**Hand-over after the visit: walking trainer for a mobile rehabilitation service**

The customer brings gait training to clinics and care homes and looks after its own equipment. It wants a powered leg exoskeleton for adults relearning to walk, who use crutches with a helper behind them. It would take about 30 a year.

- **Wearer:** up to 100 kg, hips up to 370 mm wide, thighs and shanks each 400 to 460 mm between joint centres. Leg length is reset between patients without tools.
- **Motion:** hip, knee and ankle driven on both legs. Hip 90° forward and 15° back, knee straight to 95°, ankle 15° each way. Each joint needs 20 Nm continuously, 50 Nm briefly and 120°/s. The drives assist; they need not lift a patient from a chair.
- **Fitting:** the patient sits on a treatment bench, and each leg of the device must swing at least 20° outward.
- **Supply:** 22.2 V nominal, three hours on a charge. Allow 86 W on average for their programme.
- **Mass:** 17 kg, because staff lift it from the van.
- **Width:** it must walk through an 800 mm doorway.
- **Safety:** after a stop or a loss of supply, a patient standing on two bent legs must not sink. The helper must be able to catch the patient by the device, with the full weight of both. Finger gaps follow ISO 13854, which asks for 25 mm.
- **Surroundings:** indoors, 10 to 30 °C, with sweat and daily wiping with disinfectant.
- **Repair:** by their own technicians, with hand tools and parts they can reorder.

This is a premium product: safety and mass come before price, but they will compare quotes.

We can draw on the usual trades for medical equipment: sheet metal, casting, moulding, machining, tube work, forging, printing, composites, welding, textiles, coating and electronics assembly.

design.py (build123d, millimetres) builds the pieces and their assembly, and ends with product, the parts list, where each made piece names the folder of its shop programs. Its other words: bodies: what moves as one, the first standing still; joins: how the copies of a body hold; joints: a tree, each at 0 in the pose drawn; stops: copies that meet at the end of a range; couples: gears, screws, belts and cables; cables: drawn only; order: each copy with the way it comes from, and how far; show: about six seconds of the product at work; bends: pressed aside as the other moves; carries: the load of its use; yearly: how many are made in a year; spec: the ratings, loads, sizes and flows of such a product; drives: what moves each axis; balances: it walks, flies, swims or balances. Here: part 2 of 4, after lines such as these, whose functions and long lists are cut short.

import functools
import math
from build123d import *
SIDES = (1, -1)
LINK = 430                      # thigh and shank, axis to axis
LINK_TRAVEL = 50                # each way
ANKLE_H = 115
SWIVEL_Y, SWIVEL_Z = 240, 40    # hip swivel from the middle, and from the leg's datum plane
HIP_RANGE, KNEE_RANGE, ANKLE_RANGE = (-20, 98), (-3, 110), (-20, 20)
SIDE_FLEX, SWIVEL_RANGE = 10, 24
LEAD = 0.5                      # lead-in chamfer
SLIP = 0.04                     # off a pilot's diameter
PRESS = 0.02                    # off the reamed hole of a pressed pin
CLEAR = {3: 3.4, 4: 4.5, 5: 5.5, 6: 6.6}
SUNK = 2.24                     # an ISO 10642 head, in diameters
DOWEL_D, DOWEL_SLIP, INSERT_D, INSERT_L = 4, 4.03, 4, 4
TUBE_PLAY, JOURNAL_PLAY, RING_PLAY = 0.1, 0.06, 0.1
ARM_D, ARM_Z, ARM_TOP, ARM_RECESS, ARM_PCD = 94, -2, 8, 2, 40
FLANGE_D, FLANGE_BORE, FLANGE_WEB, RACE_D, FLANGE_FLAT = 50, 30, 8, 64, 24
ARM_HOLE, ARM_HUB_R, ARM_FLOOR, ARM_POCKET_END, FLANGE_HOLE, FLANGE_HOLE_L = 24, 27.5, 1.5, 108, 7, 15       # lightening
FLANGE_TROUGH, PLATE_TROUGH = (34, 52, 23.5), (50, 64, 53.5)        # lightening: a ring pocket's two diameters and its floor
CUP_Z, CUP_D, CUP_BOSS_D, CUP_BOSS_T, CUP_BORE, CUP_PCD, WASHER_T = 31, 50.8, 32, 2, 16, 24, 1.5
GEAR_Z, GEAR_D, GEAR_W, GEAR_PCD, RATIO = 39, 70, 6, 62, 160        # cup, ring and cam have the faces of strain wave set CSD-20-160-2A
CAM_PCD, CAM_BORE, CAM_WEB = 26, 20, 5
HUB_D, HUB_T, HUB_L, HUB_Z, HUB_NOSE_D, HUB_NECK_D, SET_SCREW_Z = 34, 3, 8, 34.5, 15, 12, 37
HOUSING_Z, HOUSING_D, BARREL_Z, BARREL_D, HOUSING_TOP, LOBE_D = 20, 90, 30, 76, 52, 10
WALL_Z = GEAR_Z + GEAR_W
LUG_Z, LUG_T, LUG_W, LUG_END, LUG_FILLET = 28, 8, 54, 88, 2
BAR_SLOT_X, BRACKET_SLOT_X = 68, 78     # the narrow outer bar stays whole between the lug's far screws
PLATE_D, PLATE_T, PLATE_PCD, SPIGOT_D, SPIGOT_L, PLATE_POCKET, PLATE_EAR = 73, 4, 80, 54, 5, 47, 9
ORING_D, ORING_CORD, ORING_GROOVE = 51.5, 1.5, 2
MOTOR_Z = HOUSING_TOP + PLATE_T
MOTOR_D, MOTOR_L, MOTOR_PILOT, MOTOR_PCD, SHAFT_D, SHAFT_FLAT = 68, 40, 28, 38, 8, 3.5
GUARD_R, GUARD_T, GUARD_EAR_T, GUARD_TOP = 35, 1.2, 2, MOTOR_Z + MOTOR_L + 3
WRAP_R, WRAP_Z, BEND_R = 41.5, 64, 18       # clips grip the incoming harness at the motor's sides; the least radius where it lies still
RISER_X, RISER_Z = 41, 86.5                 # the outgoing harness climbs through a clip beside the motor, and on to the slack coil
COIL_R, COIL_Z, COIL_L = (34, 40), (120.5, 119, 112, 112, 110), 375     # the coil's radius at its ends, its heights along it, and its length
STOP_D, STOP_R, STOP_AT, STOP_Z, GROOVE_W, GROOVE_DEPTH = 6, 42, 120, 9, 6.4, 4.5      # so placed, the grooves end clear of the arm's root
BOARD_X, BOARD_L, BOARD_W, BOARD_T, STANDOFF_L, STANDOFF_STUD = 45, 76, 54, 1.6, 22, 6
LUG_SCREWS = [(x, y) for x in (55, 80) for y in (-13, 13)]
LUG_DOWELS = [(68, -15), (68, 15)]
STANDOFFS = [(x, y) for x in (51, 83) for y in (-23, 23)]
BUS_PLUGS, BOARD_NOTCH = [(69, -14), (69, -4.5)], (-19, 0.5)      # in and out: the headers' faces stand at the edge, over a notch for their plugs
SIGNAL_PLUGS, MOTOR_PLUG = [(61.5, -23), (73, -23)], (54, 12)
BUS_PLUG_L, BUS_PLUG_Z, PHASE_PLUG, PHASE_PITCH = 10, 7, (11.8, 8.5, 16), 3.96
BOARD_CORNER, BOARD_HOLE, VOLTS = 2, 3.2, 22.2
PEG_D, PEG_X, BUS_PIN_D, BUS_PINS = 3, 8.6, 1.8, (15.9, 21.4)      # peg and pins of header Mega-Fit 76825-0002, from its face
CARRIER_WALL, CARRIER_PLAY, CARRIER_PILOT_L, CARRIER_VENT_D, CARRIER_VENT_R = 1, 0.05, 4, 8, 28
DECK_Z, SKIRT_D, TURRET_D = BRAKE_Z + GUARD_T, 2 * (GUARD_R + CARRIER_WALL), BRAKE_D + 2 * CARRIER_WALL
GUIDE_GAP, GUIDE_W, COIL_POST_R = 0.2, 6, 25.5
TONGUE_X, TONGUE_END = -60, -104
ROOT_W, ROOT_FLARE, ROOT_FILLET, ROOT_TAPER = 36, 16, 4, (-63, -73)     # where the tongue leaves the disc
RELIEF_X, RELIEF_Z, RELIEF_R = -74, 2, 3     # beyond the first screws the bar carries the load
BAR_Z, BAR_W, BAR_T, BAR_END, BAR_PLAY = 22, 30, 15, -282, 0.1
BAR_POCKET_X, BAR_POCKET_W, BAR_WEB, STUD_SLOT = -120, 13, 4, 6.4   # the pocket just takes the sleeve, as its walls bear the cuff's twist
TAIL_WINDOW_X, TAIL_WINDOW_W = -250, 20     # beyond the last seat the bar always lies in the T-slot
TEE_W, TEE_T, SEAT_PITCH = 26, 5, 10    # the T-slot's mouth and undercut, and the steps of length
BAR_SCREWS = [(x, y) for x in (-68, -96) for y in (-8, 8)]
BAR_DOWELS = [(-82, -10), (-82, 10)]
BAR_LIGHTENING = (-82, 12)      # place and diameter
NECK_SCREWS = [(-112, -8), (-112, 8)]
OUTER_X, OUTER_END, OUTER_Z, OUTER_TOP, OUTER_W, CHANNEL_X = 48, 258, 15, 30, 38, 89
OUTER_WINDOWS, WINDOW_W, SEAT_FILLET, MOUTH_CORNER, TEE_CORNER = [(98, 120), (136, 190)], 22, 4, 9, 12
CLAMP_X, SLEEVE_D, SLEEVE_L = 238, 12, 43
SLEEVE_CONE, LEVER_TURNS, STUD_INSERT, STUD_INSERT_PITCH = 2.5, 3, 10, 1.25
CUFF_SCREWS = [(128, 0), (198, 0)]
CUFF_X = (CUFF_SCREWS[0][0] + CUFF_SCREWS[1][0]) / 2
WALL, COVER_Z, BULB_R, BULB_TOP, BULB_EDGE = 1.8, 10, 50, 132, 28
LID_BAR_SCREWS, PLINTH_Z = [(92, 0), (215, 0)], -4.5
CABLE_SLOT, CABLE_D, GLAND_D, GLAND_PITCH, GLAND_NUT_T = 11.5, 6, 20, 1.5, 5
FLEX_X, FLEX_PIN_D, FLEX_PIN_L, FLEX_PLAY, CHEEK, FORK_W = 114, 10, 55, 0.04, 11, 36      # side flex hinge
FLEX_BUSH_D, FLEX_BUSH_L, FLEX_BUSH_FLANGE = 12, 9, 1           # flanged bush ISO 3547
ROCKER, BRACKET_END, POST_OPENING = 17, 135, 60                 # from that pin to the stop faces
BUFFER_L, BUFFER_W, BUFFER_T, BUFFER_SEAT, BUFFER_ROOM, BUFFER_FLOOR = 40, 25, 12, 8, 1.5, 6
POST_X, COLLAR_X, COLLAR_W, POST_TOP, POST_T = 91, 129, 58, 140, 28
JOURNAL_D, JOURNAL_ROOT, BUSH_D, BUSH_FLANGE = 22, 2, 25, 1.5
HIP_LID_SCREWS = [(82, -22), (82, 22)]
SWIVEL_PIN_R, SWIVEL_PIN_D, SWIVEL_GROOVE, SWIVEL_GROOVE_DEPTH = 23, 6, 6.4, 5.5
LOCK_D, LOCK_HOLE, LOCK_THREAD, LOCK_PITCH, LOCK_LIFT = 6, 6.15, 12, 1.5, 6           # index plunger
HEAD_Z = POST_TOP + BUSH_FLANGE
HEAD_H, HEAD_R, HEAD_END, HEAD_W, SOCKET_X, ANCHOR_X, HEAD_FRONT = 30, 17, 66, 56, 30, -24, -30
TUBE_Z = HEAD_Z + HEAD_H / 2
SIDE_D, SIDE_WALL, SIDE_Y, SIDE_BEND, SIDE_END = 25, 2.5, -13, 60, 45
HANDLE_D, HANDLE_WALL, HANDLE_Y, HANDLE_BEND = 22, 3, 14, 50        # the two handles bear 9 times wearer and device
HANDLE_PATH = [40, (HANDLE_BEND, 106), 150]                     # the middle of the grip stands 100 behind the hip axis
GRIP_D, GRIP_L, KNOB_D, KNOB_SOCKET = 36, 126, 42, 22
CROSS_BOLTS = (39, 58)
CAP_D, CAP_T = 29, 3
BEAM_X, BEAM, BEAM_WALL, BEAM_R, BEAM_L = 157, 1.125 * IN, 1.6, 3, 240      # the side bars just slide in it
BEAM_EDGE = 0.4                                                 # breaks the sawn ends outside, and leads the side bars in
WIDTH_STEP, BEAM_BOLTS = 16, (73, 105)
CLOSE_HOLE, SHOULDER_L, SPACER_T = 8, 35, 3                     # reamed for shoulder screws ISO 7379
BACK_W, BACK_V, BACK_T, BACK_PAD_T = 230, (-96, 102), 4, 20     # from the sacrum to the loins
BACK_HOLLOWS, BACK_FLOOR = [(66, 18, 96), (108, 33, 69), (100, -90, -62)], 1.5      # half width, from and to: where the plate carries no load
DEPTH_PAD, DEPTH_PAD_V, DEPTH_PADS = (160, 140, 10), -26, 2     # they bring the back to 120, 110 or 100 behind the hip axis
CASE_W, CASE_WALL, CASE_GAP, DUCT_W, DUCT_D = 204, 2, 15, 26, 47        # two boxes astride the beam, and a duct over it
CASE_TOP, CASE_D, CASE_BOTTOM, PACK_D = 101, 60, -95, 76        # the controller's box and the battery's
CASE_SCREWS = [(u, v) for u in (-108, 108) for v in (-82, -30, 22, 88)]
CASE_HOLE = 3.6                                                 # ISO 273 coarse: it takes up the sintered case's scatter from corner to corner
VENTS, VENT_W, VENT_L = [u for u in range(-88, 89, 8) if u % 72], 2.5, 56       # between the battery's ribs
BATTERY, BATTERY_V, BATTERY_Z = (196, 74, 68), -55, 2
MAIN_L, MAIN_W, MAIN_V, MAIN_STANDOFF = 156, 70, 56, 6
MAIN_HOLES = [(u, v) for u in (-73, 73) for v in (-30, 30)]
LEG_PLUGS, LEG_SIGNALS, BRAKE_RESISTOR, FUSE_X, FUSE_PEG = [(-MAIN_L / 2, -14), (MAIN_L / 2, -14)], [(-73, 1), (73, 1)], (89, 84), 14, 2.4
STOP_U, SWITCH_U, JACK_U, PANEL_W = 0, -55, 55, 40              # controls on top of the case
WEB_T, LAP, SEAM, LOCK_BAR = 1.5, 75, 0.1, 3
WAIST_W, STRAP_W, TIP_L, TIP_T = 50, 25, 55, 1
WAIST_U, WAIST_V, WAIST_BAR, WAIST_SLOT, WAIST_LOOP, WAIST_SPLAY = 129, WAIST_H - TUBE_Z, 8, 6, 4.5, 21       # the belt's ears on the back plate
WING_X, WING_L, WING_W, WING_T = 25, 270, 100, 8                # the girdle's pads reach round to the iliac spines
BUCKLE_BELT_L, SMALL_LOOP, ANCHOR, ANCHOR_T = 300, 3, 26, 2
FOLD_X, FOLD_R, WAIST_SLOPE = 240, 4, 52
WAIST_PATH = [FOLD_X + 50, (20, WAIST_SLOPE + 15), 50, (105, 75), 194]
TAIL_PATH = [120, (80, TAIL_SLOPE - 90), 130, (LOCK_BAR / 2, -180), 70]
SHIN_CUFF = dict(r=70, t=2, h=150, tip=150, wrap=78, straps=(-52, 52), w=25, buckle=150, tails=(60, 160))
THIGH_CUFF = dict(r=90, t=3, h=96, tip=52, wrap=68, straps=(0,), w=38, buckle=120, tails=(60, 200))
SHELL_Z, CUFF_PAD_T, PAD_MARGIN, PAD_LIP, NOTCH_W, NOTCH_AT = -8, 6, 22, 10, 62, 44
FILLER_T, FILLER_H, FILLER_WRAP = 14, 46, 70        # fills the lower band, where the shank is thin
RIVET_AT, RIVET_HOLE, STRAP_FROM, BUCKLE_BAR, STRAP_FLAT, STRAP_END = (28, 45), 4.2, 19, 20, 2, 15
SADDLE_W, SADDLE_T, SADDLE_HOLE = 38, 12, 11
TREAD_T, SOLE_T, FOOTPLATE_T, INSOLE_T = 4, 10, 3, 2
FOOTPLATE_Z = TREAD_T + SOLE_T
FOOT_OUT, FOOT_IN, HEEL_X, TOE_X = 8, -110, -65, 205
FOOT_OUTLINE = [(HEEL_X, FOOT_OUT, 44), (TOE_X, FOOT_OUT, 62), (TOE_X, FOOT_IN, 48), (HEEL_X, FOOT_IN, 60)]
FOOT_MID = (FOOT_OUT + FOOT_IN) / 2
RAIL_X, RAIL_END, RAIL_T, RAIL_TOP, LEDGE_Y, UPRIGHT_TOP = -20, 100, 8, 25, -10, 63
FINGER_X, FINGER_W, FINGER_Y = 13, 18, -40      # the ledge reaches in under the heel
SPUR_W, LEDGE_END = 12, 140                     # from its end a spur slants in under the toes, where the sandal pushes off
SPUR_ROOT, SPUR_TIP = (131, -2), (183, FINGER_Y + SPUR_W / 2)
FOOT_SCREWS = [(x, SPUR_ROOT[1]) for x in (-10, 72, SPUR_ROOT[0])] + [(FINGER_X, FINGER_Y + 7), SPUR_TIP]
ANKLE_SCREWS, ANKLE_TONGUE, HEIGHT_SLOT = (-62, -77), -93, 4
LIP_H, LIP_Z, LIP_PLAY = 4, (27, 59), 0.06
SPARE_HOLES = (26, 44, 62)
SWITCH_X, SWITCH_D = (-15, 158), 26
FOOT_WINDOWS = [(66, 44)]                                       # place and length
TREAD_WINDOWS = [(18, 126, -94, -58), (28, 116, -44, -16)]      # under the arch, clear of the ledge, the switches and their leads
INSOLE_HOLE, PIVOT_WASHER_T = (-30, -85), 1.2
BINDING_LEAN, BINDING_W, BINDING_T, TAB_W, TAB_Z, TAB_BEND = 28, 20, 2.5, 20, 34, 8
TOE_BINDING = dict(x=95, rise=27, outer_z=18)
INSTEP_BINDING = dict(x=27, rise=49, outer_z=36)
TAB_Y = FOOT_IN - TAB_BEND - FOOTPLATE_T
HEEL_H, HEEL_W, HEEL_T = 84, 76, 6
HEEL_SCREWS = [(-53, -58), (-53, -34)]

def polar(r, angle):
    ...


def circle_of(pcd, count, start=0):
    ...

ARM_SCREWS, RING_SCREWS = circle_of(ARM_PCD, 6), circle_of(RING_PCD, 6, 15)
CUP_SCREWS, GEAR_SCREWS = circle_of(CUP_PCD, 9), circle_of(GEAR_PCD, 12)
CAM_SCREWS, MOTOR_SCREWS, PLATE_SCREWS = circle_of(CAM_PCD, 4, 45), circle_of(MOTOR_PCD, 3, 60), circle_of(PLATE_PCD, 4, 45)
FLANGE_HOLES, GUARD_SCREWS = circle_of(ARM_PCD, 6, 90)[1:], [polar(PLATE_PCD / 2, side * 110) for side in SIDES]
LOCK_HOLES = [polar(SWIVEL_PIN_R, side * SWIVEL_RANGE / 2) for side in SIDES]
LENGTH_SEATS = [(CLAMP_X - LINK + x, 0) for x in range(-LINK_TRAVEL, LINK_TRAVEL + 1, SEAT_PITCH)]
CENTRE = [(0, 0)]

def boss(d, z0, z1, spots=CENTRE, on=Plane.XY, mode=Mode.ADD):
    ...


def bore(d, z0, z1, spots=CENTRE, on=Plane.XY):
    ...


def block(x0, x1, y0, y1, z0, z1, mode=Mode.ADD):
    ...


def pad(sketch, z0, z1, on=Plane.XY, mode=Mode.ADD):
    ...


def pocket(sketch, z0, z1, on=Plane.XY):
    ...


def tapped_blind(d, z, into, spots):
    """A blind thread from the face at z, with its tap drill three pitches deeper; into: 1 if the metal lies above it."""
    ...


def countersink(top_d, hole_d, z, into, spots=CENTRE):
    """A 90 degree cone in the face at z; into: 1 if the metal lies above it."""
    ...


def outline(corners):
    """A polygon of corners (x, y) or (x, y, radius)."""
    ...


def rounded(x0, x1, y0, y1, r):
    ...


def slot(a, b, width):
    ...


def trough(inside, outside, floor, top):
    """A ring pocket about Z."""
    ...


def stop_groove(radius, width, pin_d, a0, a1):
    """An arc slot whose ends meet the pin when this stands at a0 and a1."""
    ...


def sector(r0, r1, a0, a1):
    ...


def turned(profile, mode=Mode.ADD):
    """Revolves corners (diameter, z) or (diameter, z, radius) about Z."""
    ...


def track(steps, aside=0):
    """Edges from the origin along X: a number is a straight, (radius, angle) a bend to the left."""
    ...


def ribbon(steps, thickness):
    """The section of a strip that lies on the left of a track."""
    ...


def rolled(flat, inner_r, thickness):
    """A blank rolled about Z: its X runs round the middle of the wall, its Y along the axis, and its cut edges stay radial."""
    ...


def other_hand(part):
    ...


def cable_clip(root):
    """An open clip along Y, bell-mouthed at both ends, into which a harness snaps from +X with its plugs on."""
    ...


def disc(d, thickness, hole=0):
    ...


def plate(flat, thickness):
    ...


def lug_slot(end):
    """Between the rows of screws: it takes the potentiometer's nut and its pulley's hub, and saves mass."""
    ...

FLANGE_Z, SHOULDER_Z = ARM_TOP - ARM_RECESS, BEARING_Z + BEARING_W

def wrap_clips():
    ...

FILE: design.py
def make_cable_guide():
    """Astride the brake carrier, with pegs in two of its vents. Its clips hold both harnesses, and its post the fixed end of the slack coil."""
    skirt, turret, low, deck = SKIRT_D / 2 + GUIDE_GAP, TURRET_D / 2 + GUIDE_GAP, WRAP_Z - 3, DECK_Z + GUARD_T
    half, reach = GUIDE_W / 2, skirt + GUARD_T
    with BuildPart() as guide:
        pad(outline([(-reach, low), (reach, low), (reach, deck, 2), (-reach, deck, 2)]), -half, half, Plane.YZ)
        pad(sector(turret - 1, COIL_POST_R, 90, 270), DECK_Z, deck)
        pad(sector(skirt - 1, reach, -90, 90), RISER_Z - half, RISER_Z + half)
        block(-COIL_POST_R, 0, -half, half, DECK_Z, COIL_Z[0])
        add(Rot(0, 0, 180) * Pos(COIL_R[0], 0, COIL_Z[0]) * cable_clip(COIL_R[0] - turret + 1))
        add(Pos(RISER_X, 0, RISER_Z) * Rot(90, 0, 0) * cable_clip(5.7))
        wrap_clips()
        turned([(0, MOTOR_Z), (2 * skirt, MOTOR_Z), (2 * skirt, DECK_Z, 0.8), (2 * turret, DECK_Z), (2 * turret, BULB_TOP), (0, BULB_TOP)], Mode.SUBTRACT)
        boss(CARRIER_VENT_D - 2 * GUIDE_GAP, DECK_Z - 1, deck, [(0, side * CARRIER_VENT_R) for side in SIDES])
    return guide.part


SPIGOT_Z, ORING_Z = HOUSING_TOP - SPIGOT_L, HOUSING_TOP - SPIGOT_L / 2
PLATE_BLANK = PLATE_PCD + PLATE_EAR + 1


def motor_plate_plan():
    with BuildSketch() as plan:
        Circle(PLATE_D / 2)
        with Locations(*PLATE_SCREWS, *GUARD_SCREWS):
            Circle(PLATE_EAR / 2)
        offset(amount=6)
        offset(amount=-6)
    return plan.sketch


def make_motor_plate():
    d, low, high = SPIGOT_D - SLIP, ORING_Z - ORING_GROOVE / 2, ORING_Z + ORING_GROOVE / 2
    with BuildPart() as piece:
        turned([(PLATE_POCKET, SPIGOT_Z), (d - 2 * LEAD, SPIGOT_Z), (d, SPIGOT_Z + LEAD), (d, low), (ORING_D, low), (ORING_D, high), (d, high), (d, HOUSING_TOP),
                (PLATE_BLANK, HOUSING_TOP), (PLATE_BLANK, MOTOR_Z), (MOTOR_PILOT, MOTOR_Z), (MOTOR_PILOT, HOUSING_TOP), (PLATE_POCKET, HOUSING_TOP)])
        pad(motor_plate_plan(), SPIGOT_Z, MOTOR_Z, mode=Mode.INTERSECT)
        trough(*PLATE_TROUGH, MOTOR_Z)
        bore(CLEAR[4], HOUSING_TOP, MOTOR_Z, PLATE_SCREWS + MOTOR_SCREWS)
        bore(3, HOUSING_TOP, MOTOR_Z, GUARD_SCREWS)
    return piece.part


HUB_OUTSIDE = [(HUB_NOSE_D - 2 * LEAD, HUB_Z), (HUB_NOSE_D, HUB_Z + LEAD), (HUB_NOSE_D, WALL_Z - 3), (CAM_BORE - SLIP - 2 * LEAD, WALL_Z - 3),
               (CAM_BORE - SLIP, WALL_Z - 3 + LEAD), (CAM_BORE - SLIP, WALL_Z), (HUB_D, WALL_Z), (HUB_D, WALL_Z + HUB_T)]
HUB_NECK = [(HUB_NECK_D, WALL_Z + HUB_T), (HUB_NECK_D, WALL_Z + HUB_L)]


def make_cam_hub():
    with BuildPart() as hub:
        turned([(SHAFT_D, HUB_Z), *HUB_OUTSIDE, *HUB_NECK, (SHAFT_D, WALL_Z + HUB_L)])
        bore(CLEAR[3], WALL_Z, WALL_Z + HUB_T, CAM_SCREWS)
        countersink(SUNK * 3, CLEAR[3], WALL_Z + HUB_T, -1, CAM_SCREWS)
        bore(3, 0, HUB_NOSE_D, [(0, SET_SCREW_Z)], Plane.YZ)        # set screw on the shaft's flat
    return hub.part


def holed(flat, *holes):
    """A flat blank with holes: (diameter, spots), ..."""
    with BuildSketch() as blank:
        add(flat)
        for d, spots in holes:
            with Locations(*spots):
                Circle(d / 2, mode=Mode.SUBTRACT)
    return blank.sketch


def make_cup_washer():
    with BuildPart() as washer:
        boss(CUP_BOSS_D, 0, WASHER_T)
        bore(CUP_BORE + 0.3, 0, WASHER_T)
        bore(CLEAR[4], 0, WASHER_T, CUP_SCREWS)
    return washer.part


def header_holes(faces):
    """For bus headers whose faces are at (x, y, which way along X they lie behind them)."""
    return (PEG_D, [(x + back * PEG_X, y) for x, y, back in faces]), (BUS_PIN_D, [(x + back * pin_x, y) for x, y, back in faces for pin_x in BUS_PINS])


def drive_board_plan():
    (low, high), face, half, end = BOARD_NOTCH, BUS_PLUGS[0][0], BOARD_W / 2, BOARD_X + BOARD_L
    return outline([*((x, y, BOARD_CORNER) for x, y in ((BOARD_X, -half), (end, -half), (end, half), (BOARD_X, half))),
                    (BOARD_X, high, 1), (face, high, 0.5), (face, low, 0.5), (BOARD_X, low, 1)])


def make_drive_board():
    phases = [(MOTOR_PLUG[0], MOTOR_PLUG[1] + k * PHASE_PITCH) for k in (-1, 0, 1)]
    return plate(holed(drive_board_plan(), (BOARD_HOLE, STANDOFFS), (1.7, phases), *header_holes([(x, y, 1) for x, y in BUS_PLUGS])), BOARD_T)


def main_board_plan():
    return rounded(-MAIN_L / 2, MAIN_L / 2, -MAIN_W / 2, MAIN_W / 2, BOARD_CORNER)


def make_main_board():
    fuses = [(math.copysign(FUSE_X, x), y) for x, y in LEG_PLUGS]
    headers = header_holes([(x, y, side) for side, (x, y) in zip(SIDES, LEG_PLUGS)])
    return plate(holed(main_board_plan(), (BOARD_HOLE, MAIN_HOLES), (FUSE_PEG, fuses), *headers), BOARD_T)


# ---------------------------------------------------------------- links
GROOVES = {"hip": (STOP_AT - HIP_RANGE[1], STOP_AT - HIP_RANGE[0]), "knee": (STOP_AT - KNEE_RANGE[1], STOP_AT - KNEE_RANGE[0]),
           "ankle": (STOP_AT - ANKLE_RANGE[1], STOP_AT - ANKLE_RANGE[0])}


def arm_pockets(joint):
    """They lighten the side of the disc that is away from the root, and leave both ends of each stop groove in full metal."""
    start = GROOVES[joint][0]
    spans = [(16 - start, start - 16)] if joint == "ankle" else [(side * (start + 4), side * ARM_POCKET_END) for side in SIDES]
    with BuildSketch() as pockets:
        for span in spans:
            add(sector(ARM_HUB_R, STOP_R + GROOVE_W / 2 + 0.2, *span))
        fillet(pockets.vertices(), 4.5)
    return pockets.sketch


def tongue_plan(joint):
    """The ankle's is parallel, to lie between the foot bracket's lips."""
    if joint == "ankle":
        return rounded(ANKLE_TONGUE, 0, -BAR_W / 2, BAR_W / 2, 4)
    flank = [(0, ROOT_W / 2), (ROOT_TAPER[0], ROOT_W / 2, 10), (ROOT_TAPER[1], BAR_W / 2, 20), (TONGUE_END, BAR_W / 2, 4)]
    return outline(flank + [(x, -y, *r) for x, y, *r in flank[::-1]])


def output_arm(joint):
    """The bright disc with its tongue. It has a stop groove for each leg, so that both share it.
    Nothing notches the root: 40 Nm sideways with the rated torque, or the ankle's push-off, stress it to about 100 MPa."""
    with BuildPart() as arm:
        with BuildSketch(Plane.XY.offset(ARM_Z)) as plan:
            Circle(ARM_D / 2)
            add(tongue_plan(joint))
            fillet(plan.vertices().sort_by_distance((-ARM_D / 2, 0, 0))[:2], ROOT_FLARE)
        extrude(amount=ARM_TOP - ARM_Z)
        bore(FLANGE_D, FLANGE_Z, ARM_TOP)
        countersink(FLANGE_D + 2 * LEAD, FLANGE_D, ARM_TOP, -1)
        for side in SIDES:
            pocket(stop_groove(STOP_R, GROOVE_W, STOP_D, *(side * a for a in GROOVES[joint])), ARM_TOP - GROOVE_DEPTH, ARM_TOP)
        pocket(arm_pockets(joint), ARM_Z + ARM_FLOOR, ARM_TOP)
        bore(ARM_HOLE, ARM_Z, ARM_TOP)
        bore(CLEAR[5], ARM_Z, ARM_TOP, ARM_SCREWS)
        countersink(SUNK * 5, CLEAR[5], ARM_Z, 1, ARM_SCREWS)
    return arm.part


def link_arm(joint):
    step = outline([(TONGUE_END, ARM_TOP - 1), (-ARM_D / 2, ARM_TOP - 1), (-ARM_D / 2, ARM_TOP), (TONGUE_X, ARM_TOP, ROOT_FILLET), (TONGUE_X, BAR_Z), (TONGUE_END, BAR_Z)])
    with BuildPart() as seat:
        pad(tongue_plan(joint), ARM_Z, BAR_Z)
        pad(step, -ROOT_W, ROOT_W, Plane.XZ, Mode.INTERSECT)
    with BuildPart() as arm:
        add(output_arm(joint))
        add(seat.part)
        pocket(rounded(TONGUE_END - 10, RELIEF_X, ARM_Z - 10, RELIEF_Z, RELIEF_R), -ROOT_W, ROOT_W, Plane.XZ)
        tapped_blind(6, BAR_Z, -1, BAR_SCREWS)
        bore(DOWEL_D - PRESS, ARM_Z, BAR_Z, BAR_DOWELS)
        bore(BAR_LIGHTENING[1], ARM_Z, BAR_Z, [(BAR_LIGHTENING[0], 0)])
    return arm.part


def make_hip_arm():
    return link_arm("hip")


def make_knee_arm():
    return link_arm("knee")


def make_ankle_arm():
    with BuildPart() as arm:
        add(output_arm("ankle"))
        bore(6, ARM_Z, ARM_TOP, [(x, 0) for x in ANKLE_SCREWS])
    return arm.part


def bar_pocket():
    return rounded(TAIL_WINDOW_X - BAR_POCKET_W, BAR_POCKET_X, -BAR_POCKET_W / 2, BAR_POCKET_W / 2, 6)


def tail_window():
    return rounded(BAR_END + 3, TAIL_WINDOW_X, -TAIL_WINDOW_W / 2, TAIL_WINDOW_W / 2, 6)


def stud_slot():
    """Its ends stop the slide."""
    reach = LINK_TRAVEL - (STUD_SLOT - 6) / 2
    return slot((CLAMP_X - LINK - reach, 0), (CLAMP_X - LINK + reach, 0), STUD_SLOT)


def bar_rebates():
    return [rounded(BAR_END - 20, BAR_POCKET_X + 6, side * (TEE_W / 2 - 0.2), side * BAR_W, 6) for side in SIDES]


def make_inner_bar():
    half, top = (BAR_W - BAR_PLAY) / 2, BAR_Z + BAR_T
    with BuildPart() as bar:
        pad(rounded(BAR_END, TONGUE_X, -half, half, 4), BAR_Z, top)
        pocket(bar_pocket(), BAR_Z + BAR_WEB, top)
        pocket(tail_window(), BAR_Z, top)
        for rebate in bar_rebates():
            pocket(rebate, BAR_Z + TEE_T - BAR_PLAY, top)
        pocket(stud_slot(), BAR_Z, top)
        for seat in LENGTH_SEATS:
            countersink(SLEEVE_D + 0.6, STUD_SLOT - 1, BAR_Z + BAR_WEB + 0.3, -1, [seat])
        for d, spots in ((CLEAR[6], BAR_SCREWS), (DOWEL_SLIP, BAR_DOWELS), (CLEAR[3], NECK_SCREWS), (BAR_LIGHTENING[1], [(BAR_LIGHTENING[0], 0)])):
            bore(d, BAR_Z, top, spots)
    return bar.part


def channel(width, corner):
    return rounded(CHANNEL_X, OUTER_END + 2 * corner, -width / 2, width / 2, corner)


def bar_windows():
    return [rounded(x0, x1, -WINDOW_W / 2, WINDOW_W / 2, 6) for x0, x1 in OUTER_WINDOWS]

def make_outer_bar():
    with BuildPart() as bar:
        pad(rounded(OUTER_X, OUTER_END, -OUTER_W / 2, OUTER_W / 2, 2), OUTER_Z, OUTER_TOP)
        pocket(rounded(0, LUG_END + SEAT_FILLET, LUG_Z, LUG_Z + 2 * LUG_T, SEAT_FILLET), -OUTER_W, OUTER_W, Plane.XZ)        # the lug's seat
        pocket(channel(TEE_W, MOUTH_CORNER), BAR_Z, OUTER_TOP)
        pocket(channel(BAR_W, TEE_CORNER), BAR_Z, BAR_Z + TEE_T)        # its lips take the sideways moment off the stud
        for window in bar_windows():
            pocket(window, OUTER_Z, OUTER_TOP)
        pocket(lug_slot(BAR_SLOT_X), OUTER_Z, LUG_Z)
        for d, spots in ((6, LUG_SCREWS), (STUD_INSERT, [(CLAMP_X, 0)]), (5, CUFF_SCREWS), (4, LID_BAR_SCREWS), (DOWEL_SLIP, LUG_DOWELS)):
            bore(d, OUTER_Z, LUG_Z, spots)
    return bar.part


SLEEVE_BORE, SLEEVE_NOSE = 6.1, [(SLEEVE_D - 2 * SLEEVE_CONE, -SLEEVE_CONE), (SLEEVE_D, 0)]


def make_clamp_sleeve():
    """Its cone locks in one of the inner bar's seats, and stays in it with the cam open, until the lever is unscrewed."""
    with BuildPart() as sleeve:
        turned([(SLEEVE_BORE, -SLEEVE_CONE), *SLEEVE_NOSE, (SLEEVE_D, SLEEVE_L), (SLEEVE_BORE, SLEEVE_L)])
    return sleeve.part


# ---------------------------------------------------------------- hip bracket and lumbar frame
FLOOR_Z, JOURNAL_TOP = SWIVEL_Z - ROCKER, HEAD_Z + HEAD_H + 0.15
BUFFER_Z, POST_W = FLOOR_Z - BUFFER_SEAT, FORK_W - 2 * FLEX_BUSH_FLANGE - BAR_PLAY


def buffer_seat():
    half = BUFFER_W / 2 + BUFFER_ROOM
    return rounded(FLEX_X - BUFFER_L / 2 - BUFFER_ROOM, BRACKET_END + 12, -half, half, 4 + BUFFER_ROOM)


def buffer_back(more=0):
    half = BUFFER_W / 2 + BUFFER_ROOM + 5 + more
    return rounded(LUG_END + 1 - more, BRACKET_END + more, -half, half, 3)


def make_hip_buffer():
    """Squeezed by 1 at rest, it gives 13 Nm a degree: the device's 40 Nm in single stance lean the frame by 3 degrees."""
    return plate(rounded(FLEX_X - BUFFER_L / 2, FLEX_X + BUFFER_L / 2, -BUFFER_W / 2, BUFFER_W / 2, 4), BUFFER_T)


def make_hip_bracket():
    half = LUG_W / 2
    plan = outline([(OUTER_X, -half, 3), (FLEX_X + CHEEK + 1, -half, 3), (BRACKET_END, 6 - half, 3), (BRACKET_END, half - 6, 3), (FLEX_X + CHEEK + 1, half, 3), (OUTER_X, half, 3)])
    with BuildPart() as bracket:
        pad(plan, OUTER_Z, FLOOR_Z)
        pad(rounded(OUTER_X, LUG_END, -half, half, 3), FLOOR_Z, LUG_Z)
        for side in SIDES:
            pad(rounded(FLEX_X - CHEEK, FLEX_X + CHEEK, side * FORK_W / 2, side * half, 2), FLOOR_Z, SWIVEL_Z + CHEEK)
        pad(buffer_back(), BUFFER_Z - BUFFER_FLOOR, OUTER_Z)
        pocket(buffer_seat(), BUFFER_Z, FLOOR_Z)
        bore(FLEX_BUSH_D, -half, half, [(FLEX_X, SWIVEL_Z)], Plane.XZ)
        pocket(lug_slot(BRACKET_SLOT_X), OUTER_Z, LUG_Z)
        for d, spots in ((6, LUG_SCREWS), (DOWEL_SLIP, LUG_DOWELS), (4, HIP_LID_SCREWS)):
            bore(d, OUTER_Z, LUG_Z, spots)
    return bracket.part


def rocker_plan():
    """The post seen along its pin: the four slopes lie flat on the bracket's floor at full side flex."""
    cos, sin = polar(1, SIDE_FLEX)
    flat = (ROCKER - POST_T / 2 * cos) / sin
    flank = [((ROCKER - abs(x - FLEX_X) * sin) / cos, x) for x in (POST_X, FLEX_X - flat, FLEX_X + flat, 2 * FLEX_X - POST_X)]
    flank.append((flank[-1][0], POST_TOP))
    return outline(flank + [(-y, x) for y, x in flank[::-1]])


def make_swivel_post():
    """Drawn upright about the swivel axis, heights from the hip axis."""
    d = JOURNAL_D - JOURNAL_PLAY
    with BuildPart() as post:
        pad(rocker_plan(), -COLLAR_W / 2, COLLAR_W / 2, Plane.YZ)
        for side in SIDES:
            block(side * POST_W / 2, side * COLLAR_W, -POST_T, POST_T, POST_X, COLLAR_X, Mode.SUBTRACT)
        root = d + 2 * JOURNAL_ROOT + 0.2
        turned([(0, POST_TOP - 1), (root, POST_TOP - 1), (root, POST_TOP), (d, POST_TOP, JOURNAL_ROOT), (d, JOURNAL_TOP - LEAD), (d - 2 * LEAD, JOURNAL_TOP), (0, JOURNAL_TOP)])
        tapped_blind(6, JOURNAL_TOP, -1, CENTRE)
        bore(FLEX_PIN_D - PRESS, -POST_W, POST_W, [(0, FLEX_X)], Plane.YZ)
        bore(SWIVEL_PIN_D - PRESS, COLLAR_X, POST_TOP, [(-SWIVEL_PIN_R, 0)])
        bore(LOCK_HOLE, COLLAR_X, POST_TOP, LOCK_HOLES)     # one for walking, one for fitting
    return post.part


HEAD_BOLTS = [(x, TUBE_Z) for x in CROSS_BOLTS]     # level, through the fibres of both tubes that bending leaves alone


@functools.cache
def make_hip_head_right():
    top, half = HEAD_Z + HEAD_H, HEAD_W / 2
    plan = outline([(HEAD_FRONT, -HEAD_R, 12), (0, -HEAD_R, 12), (SOCKET_X - 4, -half, 12), (HEAD_END, -half, 1), (HEAD_END, half, 1),
                    (SOCKET_X - 4, half, 12), (0, HEAD_R, 12), (HEAD_FRONT, HEAD_R, 12)])
    with BuildPart() as head:
        pad(plan, HEAD_Z, top)
        bore(LOCK_THREAD, HEAD_Z, top, LOCK_HOLES[1:])
        bore(BUSH_D, HEAD_Z, top)
        countersink(BUSH_D + 2 * LEAD, BUSH_D, HEAD_Z, 1)
        pocket(stop_groove(SWIVEL_PIN_R, SWIVEL_GROOVE, SWIVEL_PIN_D, 180, 180 - SWIVEL_RANGE), HEAD_Z, HEAD_Z + SWIVEL_GROOVE_DEPTH)
        bore(SIDE_D + TUBE_PLAY, SOCKET_X, HEAD_END, [(SIDE_Y, TUBE_Z)], Plane.YZ)
        bore(HANDLE_D + TUBE_PLAY, SOCKET_X, HEAD_END, [(HANDLE_Y, TUBE_Z)], Plane.YZ)
        bore(CLEAR[5], -half, half, HEAD_BOLTS, Plane.XZ)
        tapped_blind(6, top, -1, [(ANCHOR_X, 0)])       # anchors the waist strap
    return head.part


def make_hip_head_left():
    return other_hand(make_hip_head_right())


def make_swivel_cap():
    return disc(CAP_D, CAP_T, CLEAR[6])


def bent_tube(steps, d, wall, bolts_on, holes_across=()):
    with BuildPart() as tube:
        with BuildSketch(Plane.YZ):
            Circle(d / 2)
            Circle(d / 2 - wall, mode=Mode.SUBTRACT)
        sweep(path=Wire(track(steps)))
        bore(CLEAR[5], -d, d, [(x - SOCKET_X, 0) for x in CROSS_BOLTS], bolts_on)
        if holes_across:
            bore(CLOSE_HOLE, BEAM_X - SOCKET_X - d, BEAM_X - SOCKET_X + d, holes_across, Plane.YZ)
    return tube.part


SIDE_PATH = [BEAM_X - SOCKET_X - SIDE_BEND, (SIDE_BEND, 90), SWIVEL_Y + SIDE_Y - SIDE_BEND - SIDE_END]
WIDTH_HOLES = [(SWIVEL_Y + SIDE_Y - BEAM_BOLTS[0] - k * WIDTH_STEP, 0) for k in range(-1, 5)]


def make_side_bar():
    return bent_tube(SIDE_PATH, SIDE_D, SIDE_WALL, Plane.XZ, WIDTH_HOLES)


def make_handle():
    return bent_tube(HANDLE_PATH, HANDLE_D, HANDLE_WALL, Plane.XY)


def make_handle_knob():
    """A crooked pommel; Z runs up the handle from the end of the grip."""
    tip = Pos(0, -7, 30) * Rot(35, 0, 0)
    with BuildPart() as knob:
        for place, d in ((Pos(), GRIP_D + 2), (Pos(0, -1.5, 15) * Rot(15, 0, 0), GRIP_D + 3), (tip, GRIP_D + 2)):
            with BuildSketch(Plane(place)):
                Circle(d / 2)
        loft()
        rim = outline([(0, -1), (KNOB_D / 2, -1, 1), (KNOB_D / 2, 11, 8), (0, 11)])
        add(Solid.revolve((Plane.XZ * rim).face(), 360, Axis.Z).moved(tip))
        bore(HANDLE_D + 0.2, 0, KNOB_SOCKET)
    return knob.part


# The back is drawn as seen from behind: X across, Y up from the cross beam's axis, Z rearward from the back plate's rear face.
BACK_BOLTS = [(side * u, 0) for side in SIDES for u in BEAM_BOLTS]
MAIN_POSTS = [(u, MAIN_V + v) for u, v in MAIN_HOLES]
PANEL = Plane((0, CASE_TOP, PANEL_W), x_dir=(1, 0, 0), z_dir=(0, 1, 0))
CASE_CABLE = (MAIN_V + LEG_PLUGS[0][1], 16)          # up, rearward


def make_cross_beam():
    with BuildPart() as beam:
        with BuildSketch(Plane.YZ):
            RectangleRounded(BEAM, BEAM, BEAM_R)
            RectangleRounded(BEAM - 2 * BEAM_WALL, BEAM - 2 * BEAM_WALL, BEAM_R - BEAM_WALL, mode=Mode.SUBTRACT)
        extrude(amount=BEAM_L / 2, both=True)
        chamfer(beam.faces().filter_by(Axis.X).edges(), BEAM_EDGE)
        bore(CLOSE_HOLE, -BEAM, BEAM, BACK_BOLTS)       # the bolts carry the hip torque as fitted pins, and draw the walls onto the side bars
    return beam.part


def back_plan(more=0):
    return rounded(-BACK_W / 2 - more, BACK_W / 2 + more, BACK_V[0] - more, BACK_V[1] + more, 14 + more)


BACK_THREADS = [*CASE_SCREWS, *MAIN_POSTS, BRAKE_RESISTOR]


def back_hollow():
    with BuildSketch() as hollow:
        for half, low, high in BACK_HOLLOWS:
            add(rounded(-half, half, low, high, 9))
    return hollow.sketch


def back_blank():
    """Its slotted ears for the belt run up past the beam, which takes their pull."""
    edge, ear, eye = BACK_W / 2, WAIST_U + WAIST_BAR / 2, WAIST_U - WAIST_BAR / 2 - WAIST_SLOT / 2
    with BuildSketch() as blank:
        add(back_plan())
        for side in SIDES:
            add(outline([(0, BACK_V[0]), (side * ear, BACK_V[0], 14), (side * ear, 0, 20), (side * edge, BEAM), (0, BEAM)]))
            add(slot((side * eye, WAIST_V - WAIST_W / 2), (side * eye, WAIST_V + WAIST_W / 2), WAIST_SLOT), mode=Mode.SUBTRACT)
    return holed(blank.sketch, (CLOSE_HOLE + 0.4, BACK_BOLTS))


def make_back_plate():
    """Pierced only by screw holes under the case: it is the fire wall between the wearer and the battery and board."""
    with BuildPart() as back:
        pad(back_blank(), 0, BACK_T)
        pocket(back_hollow(), 0, BACK_T - BACK_FLOOR)
        bore(3, 0, BACK_T, BACK_THREADS)
    return back.part


def make_back_pad():
    return plate(holed(back_plan(6), (15, BACK_BOLTS)), BACK_PAD_T)


def make_depth_pad():
    """Firm foam on hook-and-loop tape: as many are fitted as bring the wearer's hip joints onto the driven axis."""
    width, height, thickness = DEPTH_PAD
    return plate(rounded(-width / 2, width / 2, -height / 2, height / 2, 40), thickness)


def make_girdle_pad():
    return plate(rounded(WING_X, WING_X + WING_L, -WING_W / 2, WING_W / 2, 40), WING_T)


def make_battery_pad():
    """Squeezed by a third, it holds the pack against the case's ribs."""
    return plate(rounded(-90, 90, -35, 35, 5), 1.5 * BATTERY_Z)


def make_rear_case():
    """The battery's box vents rearward, away from the wearer; the beam's nuts stay free between the boxes."""
    boxes = ((CASE_GAP, CASE_TOP, CASE_D), (CASE_BOTTOM, -CASE_GAP, PACK_D))
    plan = lambda low, high, w: rounded(w - CASE_W / 2, CASE_W / 2 - w, low + w, high - w, 6 - w)
    length, height, depth = BATTERY
    with BuildPart() as case:
        for low, high, rear in boxes:
            pad(plan(low, high, 0), 0, rear)
            fillet(case.edges().filter_by_position(Axis.Z, rear - 0.1, rear + 0.1), 3)
        block(-DUCT_W / 2, DUCT_W / 2, -CASE_GAP, CASE_GAP, BEAM + 0.5, DUCT_D)
        for u, v in CASE_SCREWS:
            pad(slot((u, v), (0.85 * u, v), 12), 0, 5)
        for low, high, rear in boxes:
            pocket(plan(low, high, CASE_WALL), 0, rear - CASE_WALL)
        block(CASE_WALL - DUCT_W / 2, DUCT_W / 2 - CASE_WALL, -CASE_GAP - CASE_WALL, CASE_GAP + CASE_WALL, 0, DUCT_D - CASE_WALL, Mode.SUBTRACT)
        for u in (-72, 0, 72):      # ribs cradle the battery
            block(u - 1, u + 1, CASE_BOTTOM + 1, -CASE_GAP - 1, 12 if u else DUCT_D, PACK_D - 1.5)
        block(1 - CASE_W / 2, CASE_W / 2 - 1, BATTERY_V - 1, BATTERY_V + 1, 12, PACK_D - 1.5)
        block(-length / 2 - 0.5, length / 2 + 0.5, BATTERY_V - height / 2, BATTERY_V + height / 2 + 0.5, 0, BATTERY_Z + depth, Mode.SUBTRACT)
        with BuildSketch(Plane.XY.offset(PACK_D)):
            with Locations(*[(u, BATTERY_V + side * (VENT_L / 4 + 2)) for u in VENTS for side in SIDES]):
                SlotOverall(VENT_L / 2, VENT_W, rotation=90)
        extrude(amount=-CASE_WALL, mode=Mode.SUBTRACT)
        bore(CASE_HOLE, 0, 5, CASE_SCREWS)
        bore(GLAND_D + 0.3, -CASE_W, CASE_W, [CASE_CABLE], Plane.YZ)
        bore(16.2, -CASE_WALL - 1, 1, [(STOP_U, 0)], PANEL)
        bore(8.2, -CASE_WALL - 1, 1, [(JACK_U, 0)], PANEL)
        pocket(rounded(SWITCH_U - 9.6, SWITCH_U + 9.6, -6.45, 6.45, 0.2), -CASE_WALL - 1, 1, PANEL)
    return case.part


def sewn_loop(r):
    """The steps of a strap from its cut end along the lap and round a bar."""
    rise = 2 * r - SEAM - (r + 6) * (1 - math.cos(math.radians(30)))
    return [LAP, (6, 30), 2 * rise, (r, -210)]


def webbing(steps, width, loop=()):
    """A strap along a track, which starts where its sewn loop ends if it has one."""
    section = ribbon([*loop, *steps], WEB_T)
    with BuildPart() as web:
        pad(Rot(0, 0, 180) * Pos(-(track(loop)[-1] @ 1)) * section if loop else section, -width / 2, width / 2, Plane.XZ)
    return web.part


def end_of(steps):
    last = Plane.XZ * track(steps)[-1]
    return Plane(last @ 1, x_dir=last % 1, z_dir=(last % 1).cross(Vector(0, 1, 0))).location


# A slanted fold brings the upright belt into a rising slope with its width level.
FOLD_SLANT = 180 - math.degrees(math.atan(math.sin(math.radians(WAIST_SLOPE))))
FOLD_ANGLE = math.degrees(math.acos(-math.sin(math.radians(WAIST_SLOPE)) ** 2))
FOLD_L = (FOLD_R + WEB_T / 2) * math.radians(FOLD_ANGLE)
FOLD = Plane((FOLD_X, 0, -FOLD_R), x_dir=polar(1, -FOLD_SLANT), z_dir=polar(1, 90 - FOLD_SLANT))
BUCKLE_BELT_PATH = [BUCKLE_BELT_L, *sewn_loop(SMALL_LOOP)[::-1]]


def folded(share):
    """Where the fold takes what lies that share of the way through it."""
    return FOLD.location * Rot(-share * FOLD_ANGLE, 0, 0) * Pos(0, 0, -share * FOLD_L) * FOLD.location.inverse()


def make_waist_belt():
    """It goes from the back plate round the pelvis, and is pulled through the cam buckle to any girth up to 1100."""
    strip = webbing(WAIST_PATH[:1], WAIST_W, sewn_loop(WAIST_LOOP))
    with BuildPart() as belt:
        for share in (k / 8 for k in range(9)):
            with BuildSketch(Plane(folded(share) * FOLD.location * Pos(0, -FOLD_R - WEB_T / 2, share * FOLD_L))):
                with Locations((share * FOLD_L / math.tan(math.radians(FOLD_SLANT)), 0)):
                    Rectangle(WAIST_W / math.sin(math.radians(FOLD_SLANT)), WEB_T)
        loft()
        add(strip.solid().split(FOLD, Keep.BOTTOM))
        add(folded(1) * strip.solid().split(FOLD.offset(FOLD_L), Keep.TOP))
        add(folded(1) * Pos(WAIST_PATH[0], 0, 0) * webbing(WAIST_PATH[1:], WAIST_W))
    return belt.part


def make_belt_tip():
    """Stiffens the belt's end for the buckle."""
    return plate(rounded(0, TIP_L, -WAIST_W / 2, WAIST_W / 2, 2), TIP_T)


def make_buckle_belt():
    return webbing(BUCKLE_BELT_PATH, WAIST_W, sewn_loop(WAIST_LOOP))


def make_waist_strap():
    return webbing(TAIL_PATH, STRAP_W, sewn_loop(SMALL_LOOP))


# ---------------------------------------------------------------- cuffs: Z along the limb, X toward the link
def around(radius, angle):
    return radius * math.radians(angle)


def cuff_screws():
    return [(0, x - CUFF_X) for x, _ in CUFF_SCREWS]


def shell_flat(cuff):
    mid = cuff["r"] - cuff["t"] / 2
    end = around(mid, cuff["wrap"])
    quarter = [(end, cuff["tip"] / 2, 14)] + [(SADDLE_W / 2, cuff["h"] / 2, 40)] * (cuff["tip"] < cuff["h"])
    with BuildSketch() as flat:
        add(outline([(u * x, v * y, r) for u, v in ((1, 1), (-1, 1), (-1, -1), (1, -1)) for x, y, r in quarter[::u * v]]))
        if len(cuff["straps"]) > 1:
            for side in SIDES:
                add(slot((side * (around(mid, NOTCH_AT) + NOTCH_W / 2), 0), (side * 2 * end, 0), NOTCH_W), mode=Mode.SUBTRACT)
    return holed(flat.sketch, (CLEAR[5], cuff_screws()), (RIVET_HOLE, [(side * around(mid, a), v) for side in SIDES for a in RIVET_AT for v in cuff["straps"]]))


def pad_r(cuff):
    return cuff["r"] - cuff["t"] - CUFF_PAD_T


def cuff_pad_flat(cuff):
    end, half = around(pad_r(cuff) + CUFF_PAD_T / 2, cuff["wrap"]) + PAD_LIP, cuff["h"] / 2 + PAD_MARGIN
    with BuildSketch() as flat:
        RectangleRounded(2 * end, 2 * half, 40)
        if len(cuff["straps"]) > 1:
            for side in SIDES:
                add(slot((side * (end - 4), 0), (side * 2 * end, 0), NOTCH_W - 12), mode=Mode.SUBTRACT)
    return holed(flat.sketch, (12, cuff_screws()))


def strap_angles(cuff, front):
    """From the link to where a strap turns back round its buckle's bar, and from there back along its tail."""
    r = cuff["r"] + WEB_T
    turn = (cuff["buckle"] if front else 360 - cuff["buckle"]) - math.degrees((BUCKLE_BAR + STRAP_FLAT) / (r + LOCK_BAR / 2))
    return turn, math.degrees((cuff["tails"][not front] - STRAP_END) / (r + LOCK_BAR))


def strap_path(cuff, front):
    r, (turn, tail) = cuff["r"] + WEB_T, strap_angles(cuff, front)
    return [(r, turn - STRAP_FROM), STRAP_FLAT, (LOCK_BAR / 2, -180), STRAP_FLAT, (r + LOCK_BAR, -tail), STRAP_END]


def cuff_strap(cuff, front):
    r = cuff["r"] + WEB_T
    with BuildPart() as strap:
        add(webbing(strap_path(cuff, front), cuff["w"]))
        for a in RIVET_AT:
            bore(RIVET_HOLE, -r - 1, WEB_T + 1 - r, on=Plane(Pos(0, 0, r) * Rot(0, STRAP_FROM - a, 0)))
    return strap.part


def cuff_layer(flat, inner_r, thickness):
    with BuildPart() as layer:
        add(rolled(flat, inner_r, thickness))
    return layer.part


def make_shin_shell():
    return cuff_layer(shell_flat(SHIN_CUFF), SHIN_CUFF["r"] - SHIN_CUFF["t"], SHIN_CUFF["t"])


def make_thigh_shell():
    return cuff_layer(shell_flat(THIGH_CUFF), THIGH_CUFF["r"] - THIGH_CUFF["t"], THIGH_CUFF["t"])


def make_shin_pad():
    return cuff_layer(cuff_pad_flat(SHIN_CUFF), pad_r(SHIN_CUFF), CUFF_PAD_T)


def make_thigh_pad():
    return cuff_layer(cuff_pad_flat(THIGH_CUFF), pad_r(THIGH_CUFF), CUFF_PAD_T)


FILLER_R = pad_r(SHIN_CUFF) - FILLER_T


def make_shin_filler():
    with BuildPart() as filler:
        pad(sector(FILLER_R, FILLER_R + FILLER_T, -FILLER_WRAP, FILLER_WRAP), -FILLER_H / 2, FILLER_H / 2)
    return filler.part


def make_shin_front_strap():
    return cuff_strap(SHIN_CUFF, front=True)


def make_shin_rear_strap():
    return cuff_strap(SHIN_CUFF, front=False)


def make_thigh_front_strap():
    return cuff_strap(THIGH_CUFF, front=True)


def make_thigh_rear_strap():
    return cuff_strap(THIGH_CUFF, front=False)


def saddle_holes(cuff):
    return [(cuff["r"] + 10, side * (SADDLE_W / 2 - 8)) for side in SIDES]


def cuff_saddle(cuff):
    """One under each screw: it clamps the shell to the outer bar, metal on metal."""
    r, half = cuff["r"], SADDLE_T / 2
    with BuildPart() as saddle:
        block(r - 5, r - cuff["t"] + OUTER_Z - SHELL_Z, -SADDLE_W / 2, SADDLE_W / 2, -half, half)
        bore(2 * r, -half, half)
        bore(SADDLE_HOLE, -half, half, saddle_holes(cuff))
        bore(CLEAR[5], 0, 2 * r, on=Plane.YZ)
    return saddle.part


def make_shin_saddle():
    return cuff_saddle(SHIN_CUFF)


def make_thigh_saddle():
    return cuff_saddle(THIGH_CUFF)


# ---------------------------------------------------------------- sandal, drawn for the left foot
BINDINGS = (TOE_BINDING, INSTEP_BINDING)
HEEL_TAB = (HEEL_X - 10, -34, -76, -16)


def outer_pivot(binding):
    return binding["x"] + (binding["outer_z"] - TAB_Z) * math.tan(math.radians(BINDING_LEAN)), binding["outer_z"]


RAIL_HOLES = [outer_pivot(b) for b in BINDINGS] + [(x, TOE_BINDING["outer_z"]) for x in SPARE_HOLES]


def make_tread():
    plan = outline(FOOT_OUTLINE)
    rim = plan.face().outer_wire()
    with BuildPart() as tread:
        with BuildSketch():
            add(plan)
            for k in range(26):     # notches part the lugs
                here, along = rim @ ((k + 0.5) / 26), rim % ((k + 0.5) / 26)
                across = Vector(-along.Y, along.X) * 12
                add(slot(here - across, here + across, 5), mode=Mode.SUBTRACT)
            for window in TREAD_WINDOWS:
                add(rounded(*window, 6), mode=Mode.SUBTRACT)
        extrude(amount=TREAD_T)
    return tread.part


# The leads of the foot switches meet behind the finger, and leave the sole behind the rail
LEAD_WAY = [(8, FOOT_MID), (-6, -34), (RAIL_X - 6, LEDGE_Y - 2)]


def ledge_plan(more=0):
    half, edge, tip, end = FINGER_W / 2 + more, LEDGE_Y - more, FINGER_Y - more, LEDGE_END + more
    with BuildSketch() as plan:
        add(outline([(RAIL_X, FOOT_OUT + more), (RAIL_X, edge), (FINGER_X - half, edge, 7), (FINGER_X - half, tip, 6), (FINGER_X + half, tip, 6),
                     (FINGER_X + half, edge, 7), (end, edge), (end, FOOT_OUT + more)]))
        add(slot(SPUR_ROOT, SPUR_TIP, SPUR_W + 2 * more))
        for corner in ((SPUR_ROOT[0], edge, 0), (end, SPUR_ROOT[1], 0)):
            fillet(plan.vertices().sort_by_distance(corner)[0], 7)
    return plan.sketch


def make_sole():
    with BuildPart() as sole:
        pad(outline(FOOT_OUTLINE), 0, SOLE_T)
        pocket(ledge_plan(1), 0, SOLE_T)
        pocket(rounded(LEAD_WAY[-1][0] - 4, RAIL_X + 5, LEDGE_Y - 1, 30, 1), 0, SOLE_T)
        x0, x1, y0, y1 = HEEL_TAB
        pocket(rounded(x0, x1 + 1, y0 - 1, y1 + 1, 4), 0, SOLE_T)
        pocket(slot((SWITCH_X[0] + 15, FOOT_MID), (SWITCH_X[1] - 15, FOOT_MID), 6), 0, SOLE_T)      # ways for the switch leads
        for a, b in zip(LEAD_WAY, LEAD_WAY[1:]):
            pocket(slot(a, b, 10), 0, SOLE_T)
        pocket(outline([*LEAD_WAY, (LEAD_WAY[0][0], 0)]), 0, SOLE_T)
    return sole.part


def make_insole():
    return plate(holed(outline(FOOT_OUTLINE), (6, [INSOLE_HOLE])), INSOLE_T)


def footplate_plan():
    with BuildSketch() as plan:
        add(holed(outline(FOOT_OUTLINE), (CLEAR[4], FOOT_SCREWS), (CLEAR[3], HEEL_SCREWS)))
        for x, length in FOOT_WINDOWS:
            for y in (-22, 0, 22):
                add(slot((x - length / 2 + 6, FOOT_MID - 6 + y), (x + length / 2 - 6, FOOT_MID - 6 + y), 12), mode=Mode.SUBTRACT)
    return plan.sketch


def strap_ear(x):
    root = FOOTPLATE_Z + FOOTPLATE_T + TAB_BEND
    return outline([(x - TAB_W / 2, root), (x + TAB_W / 2, root), (x + TAB_W / 2, TAB_Z + 9, 8), (x - TAB_W / 2, TAB_Z + 9, 8)])


@functools.cache
def make_footplate_left():
    top = FOOTPLATE_Z + FOOTPLATE_T
    with BuildPart() as piece:
        pad(footplate_plan(), FOOTPLATE_Z, top)
        for x in (b["x"] for b in BINDINGS):
            pad(Pos(FOOT_IN, top + TAB_BEND) * sector(TAB_BEND, TAB_BEND + FOOTPLATE_T, 180, 270), x - TAB_W / 2, x + TAB_W / 2, Plane.YZ)
            pad(holed(strap_ear(x), (CLEAR[5], [(x, TAB_Z)])), -TAB_Y - FOOTPLATE_T, -TAB_Y, Plane.XZ)
        countersink(SUNK * 4, CLEAR[4], top, -1, FOOT_SCREWS)
        countersink(SUNK * 3, CLEAR[3], top, -1, HEEL_SCREWS)
    return piece.part


def make_footplate_right():
    return other_hand(make_footplate_left())


def height_slot(x):
    return slot((0, ANKLE_H + x - HEIGHT_SLOT / 2), (0, ANKLE_H + x + HEIGHT_SLOT / 2), CLEAR[6])


@functools.cache
def make_foot_bracket_left():
    half, (ear_x, ear_z) = -RAIL_X, outer_pivot(INSTEP_BINDING)
    side = outline([(RAIL_X, TREAD_T), (RAIL_END, TREAD_T), (RAIL_END, RAIL_TOP, 4), (ear_x + 9, RAIL_TOP, 7), (ear_x + 9, ear_z + 8, 7), (half, ear_z + 8, 7),
                    (half, UPRIGHT_TOP, 4), (-half, UPRIGHT_TOP, 4)])
    with BuildPart() as bracket:
        pad(side, -FOOT_OUT - RAIL_T, -FOOT_OUT, Plane.XZ)
        pad(ledge_plan(), TREAD_T, FOOTPLATE_Z)
        for hand in SIDES:          # lips take the ankle's torque off the screws
            block(hand * (BAR_W + LIP_PLAY) / 2, hand * half, FOOT_OUT - LIP_H, FOOT_OUT, *LIP_Z)
        for x in ANKLE_SCREWS:      # the foot height slide
            pocket(height_slot(x), -30, 0, Plane.XZ)
        bore(4, TREAD_T, FOOTPLATE_Z, FOOT_SCREWS)
        bore(5, -30, -FOOT_OUT, RAIL_HOLES, Plane.XZ)
    return bracket.part


def make_foot_bracket_right():
    return other_hand(make_foot_bracket_left())


@functools.cache
def make_heel_support_left():
    grown = lambda more: outline([(HEEL_X - more, FOOT_OUT + more, FOOT_OUTLINE[0][2] + more), (50, FOOT_OUT + more), (50, FOOT_IN - more),
                                  (HEEL_X - more, FOOT_IN - more, FOOT_OUTLINE[3][2] + more)])
    middle, low = (HEEL_TAB[2] + HEEL_TAB[3]) / 2, TREAD_T + 1
    with BuildPart() as tab:
        pad(rounded(*HEEL_TAB, 4), low, FOOTPLATE_Z)
        pad(grown(2), 0, HEEL_H, mode=Mode.INTERSECT)
    with BuildPart() as heel:
        pad(grown(HEEL_T + 0.5), low, HEEL_H)
        pocket(grown(0.5), 0, HEEL_H)
        pad(outline([(middle - HEEL_W / 2, 0), (middle + HEEL_W / 2, 0), (middle + HEEL_W / 2, HEEL_H - 1, 26), (middle - HEEL_W / 2, HEEL_H - 1, 26)]),
            HEEL_X - 10, 0, Plane.YZ, Mode.INTERSECT)
        add(tab.part)
        bore(CLEAR[3], low, FOOTPLATE_Z, HEEL_SCREWS)
        bore(INSERT_D, low, low + INSERT_L, HEEL_SCREWS)        # from below, so that the screws pull them home
    return heel.part


def make_heel_support_right():
    return other_hand(make_heel_support_left())


# ---------------------------------------------------------------- bought parts
HEADS = {3: (5.5, 2.5), 4: (7, 3), 5: (8.5, 4), 6: (10, 5)}     # ISO 4762 head and key


def hexagon(flats):
    return outline(circle_of(flats / math.cos(math.pi / 6), 6))


def key_socket(flats, z0, z1):
    pocket(hexagon(flats), z0, z1)

@functools.cache
def screw(name):
    standard, size = name.split(" M")
    d, length = (int(n) for n in size.split("x"))
    head_d, key = HEADS[d]
    button_d = min(1.9 * d, 10.5)
    head = {"ISO4762": [(d, 0), (head_d, 0), (head_d, d), (0, d)], "ISO10642": [(d, -0.62 * d), (SUNK * d, 0), (0, 0)], "ISO4026": [(d, 0), (0, 0)],
            "ISO7380": [(d, 0), (button_d, 0), (0.9 * button_d, 0.22 * d), (0.8 * d, 0.55 * d), (0, 0.55 * d)]}[standard]
    with BuildPart() as piece:
        turned([(0, -length), (d, -length), *head])
        key_socket(key if standard == "ISO4762" else 0.55 * d, head[-1][1] - 0.4 * d, head[-1][1])
    return piece.part


def pin(d, length):
    with BuildPart() as piece:
        boss(d, 0, length)
        chamfer(piece.edges().filter_by(GeomType.CIRCLE), d / 10)
    return piece.part


def lock_nut(d, flats, height):
    with BuildPart() as nut:
        pad(hexagon(flats), 0, 0.75 * height)
        boss(0.94 * flats, 0, height)
        bore(d, 0, height)
    return nut.part


def dome_nut():
    with BuildPart() as nut:
        pad(hexagon(8), 0, 4)
        turned([(0, 0), (7.6, 0), (7.6, 10, 3.7), (0, 10)])
        bore(5, 0, 6)
    return nut.part


def gland():
    with BuildPart() as piece:
        turned([(CABLE_D, -8), (GLAND_D, -8), (GLAND_D, 5.5), (24, 5.5), (24, 16), (16, 22), (CABLE_D, 22)])
        pad(holed(hexagon(24), (GLAND_D - 1, CENTRE)), 0, 3.5)
    return piece.part


def shoulder_screw():
    with BuildPart() as piece:
        turned([(0, -SHOULDER_L - 11), (6, -SHOULDER_L - 11), (6, -SHOULDER_L), (CLOSE_HOLE - 0.03, -SHOULDER_L), (CLOSE_HOLE - 0.03, 0), (13, 0), (13, 5.5), (0, 5.5)])
        key_socket(4, 2.2, 5.5)
    return piece.part


def flange_nut():
    with BuildPart() as nut:
        add(lock_nut(6, 10, 8))
        add(disc(14, 1.2, 6))
    return nut.part


def brake_resistor():
    """A TO-247 case, about its screw."""
    return plate(holed(rounded(-8, 8, -15, 6, 1), (CLEAR[3], CENTRE)), 5)


def insert():
    with BuildPart() as piece:
        boss(INSERT_D, -INSERT_L, 0)
        bore(3, -INSERT_L, 0)
    return piece.part


def standoff(length, stud):
    with BuildPart() as piece:
        pad(outline(circle_of(5.8, 6)), 0, length)
        boss(3, -stud, 0)
        bore(3, length - 5.2, length)
    return piece.part


def collar(inside, outside, z0, z1):
    with BuildPart() as piece:
        boss(outside, z0, z1)
        bore(inside, z0, z1)
    return piece.part


def gear_ring():
    with BuildPart() as ring:
        add(collar(CUP_D + 0.2, GEAR_D, GEAR_Z, WALL_Z))
        bore(CLEAR[3], GEAR_Z, WALL_Z, GEAR_SCREWS)
    return ring.part


def flexspline():
    with BuildPart() as cup:
        turned([(CUP_BORE, CUP_Z), (CUP_D, CUP_Z), (CUP_D, WALL_Z), (CUP_D - 1.2, WALL_Z), (CUP_D - 1.2, CUP_Z + 0.6), (CUP_BOSS_D, CUP_Z + 0.6),
                (CUP_BOSS_D, CUP_Z + CUP_BOSS_T), (CUP_BORE, CUP_Z + CUP_BOSS_T)])
        bore(CLEAR[4], CUP_Z, WALL_Z, CUP_SCREWS)
    return cup.part


def wave_generator():
    with BuildPart() as cam:
        add(collar(CAM_BORE, CUP_D - 1.3, GEAR_Z, WALL_Z))
        bore(32, GEAR_Z, WALL_Z - CAM_WEB)
        bore(3, GEAR_Z, WALL_Z, CAM_SCREWS)
    return cam.part


def motor_stator():
    with BuildPart() as stator:
        turned([(SHAFT_D + 0.06, MOTOR_Z - 2), (MOTOR_PILOT - SLIP, MOTOR_Z - 2), (MOTOR_PILOT - SLIP, MOTOR_Z), (MOTOR_D, MOTOR_Z), (MOTOR_D, MOTOR_Z + 8),
                (57, MOTOR_Z + 8), (57, MOTOR_Z + MOTOR_L - 4), (14, MOTOR_Z + MOTOR_L - 4), (14, MOTOR_Z + MOTOR_L - 3.05), (SHAFT_D + 0.06, MOTOR_Z + MOTOR_L - 3.05)])
        block(30, 43, -13, 13, MOTOR_Z + 5, MOTOR_Z + 8)        # tab with the phase and Hall leads
        bore(4, MOTOR_Z, MOTOR_Z + 7.5, MOTOR_SCREWS)
    return stator.part
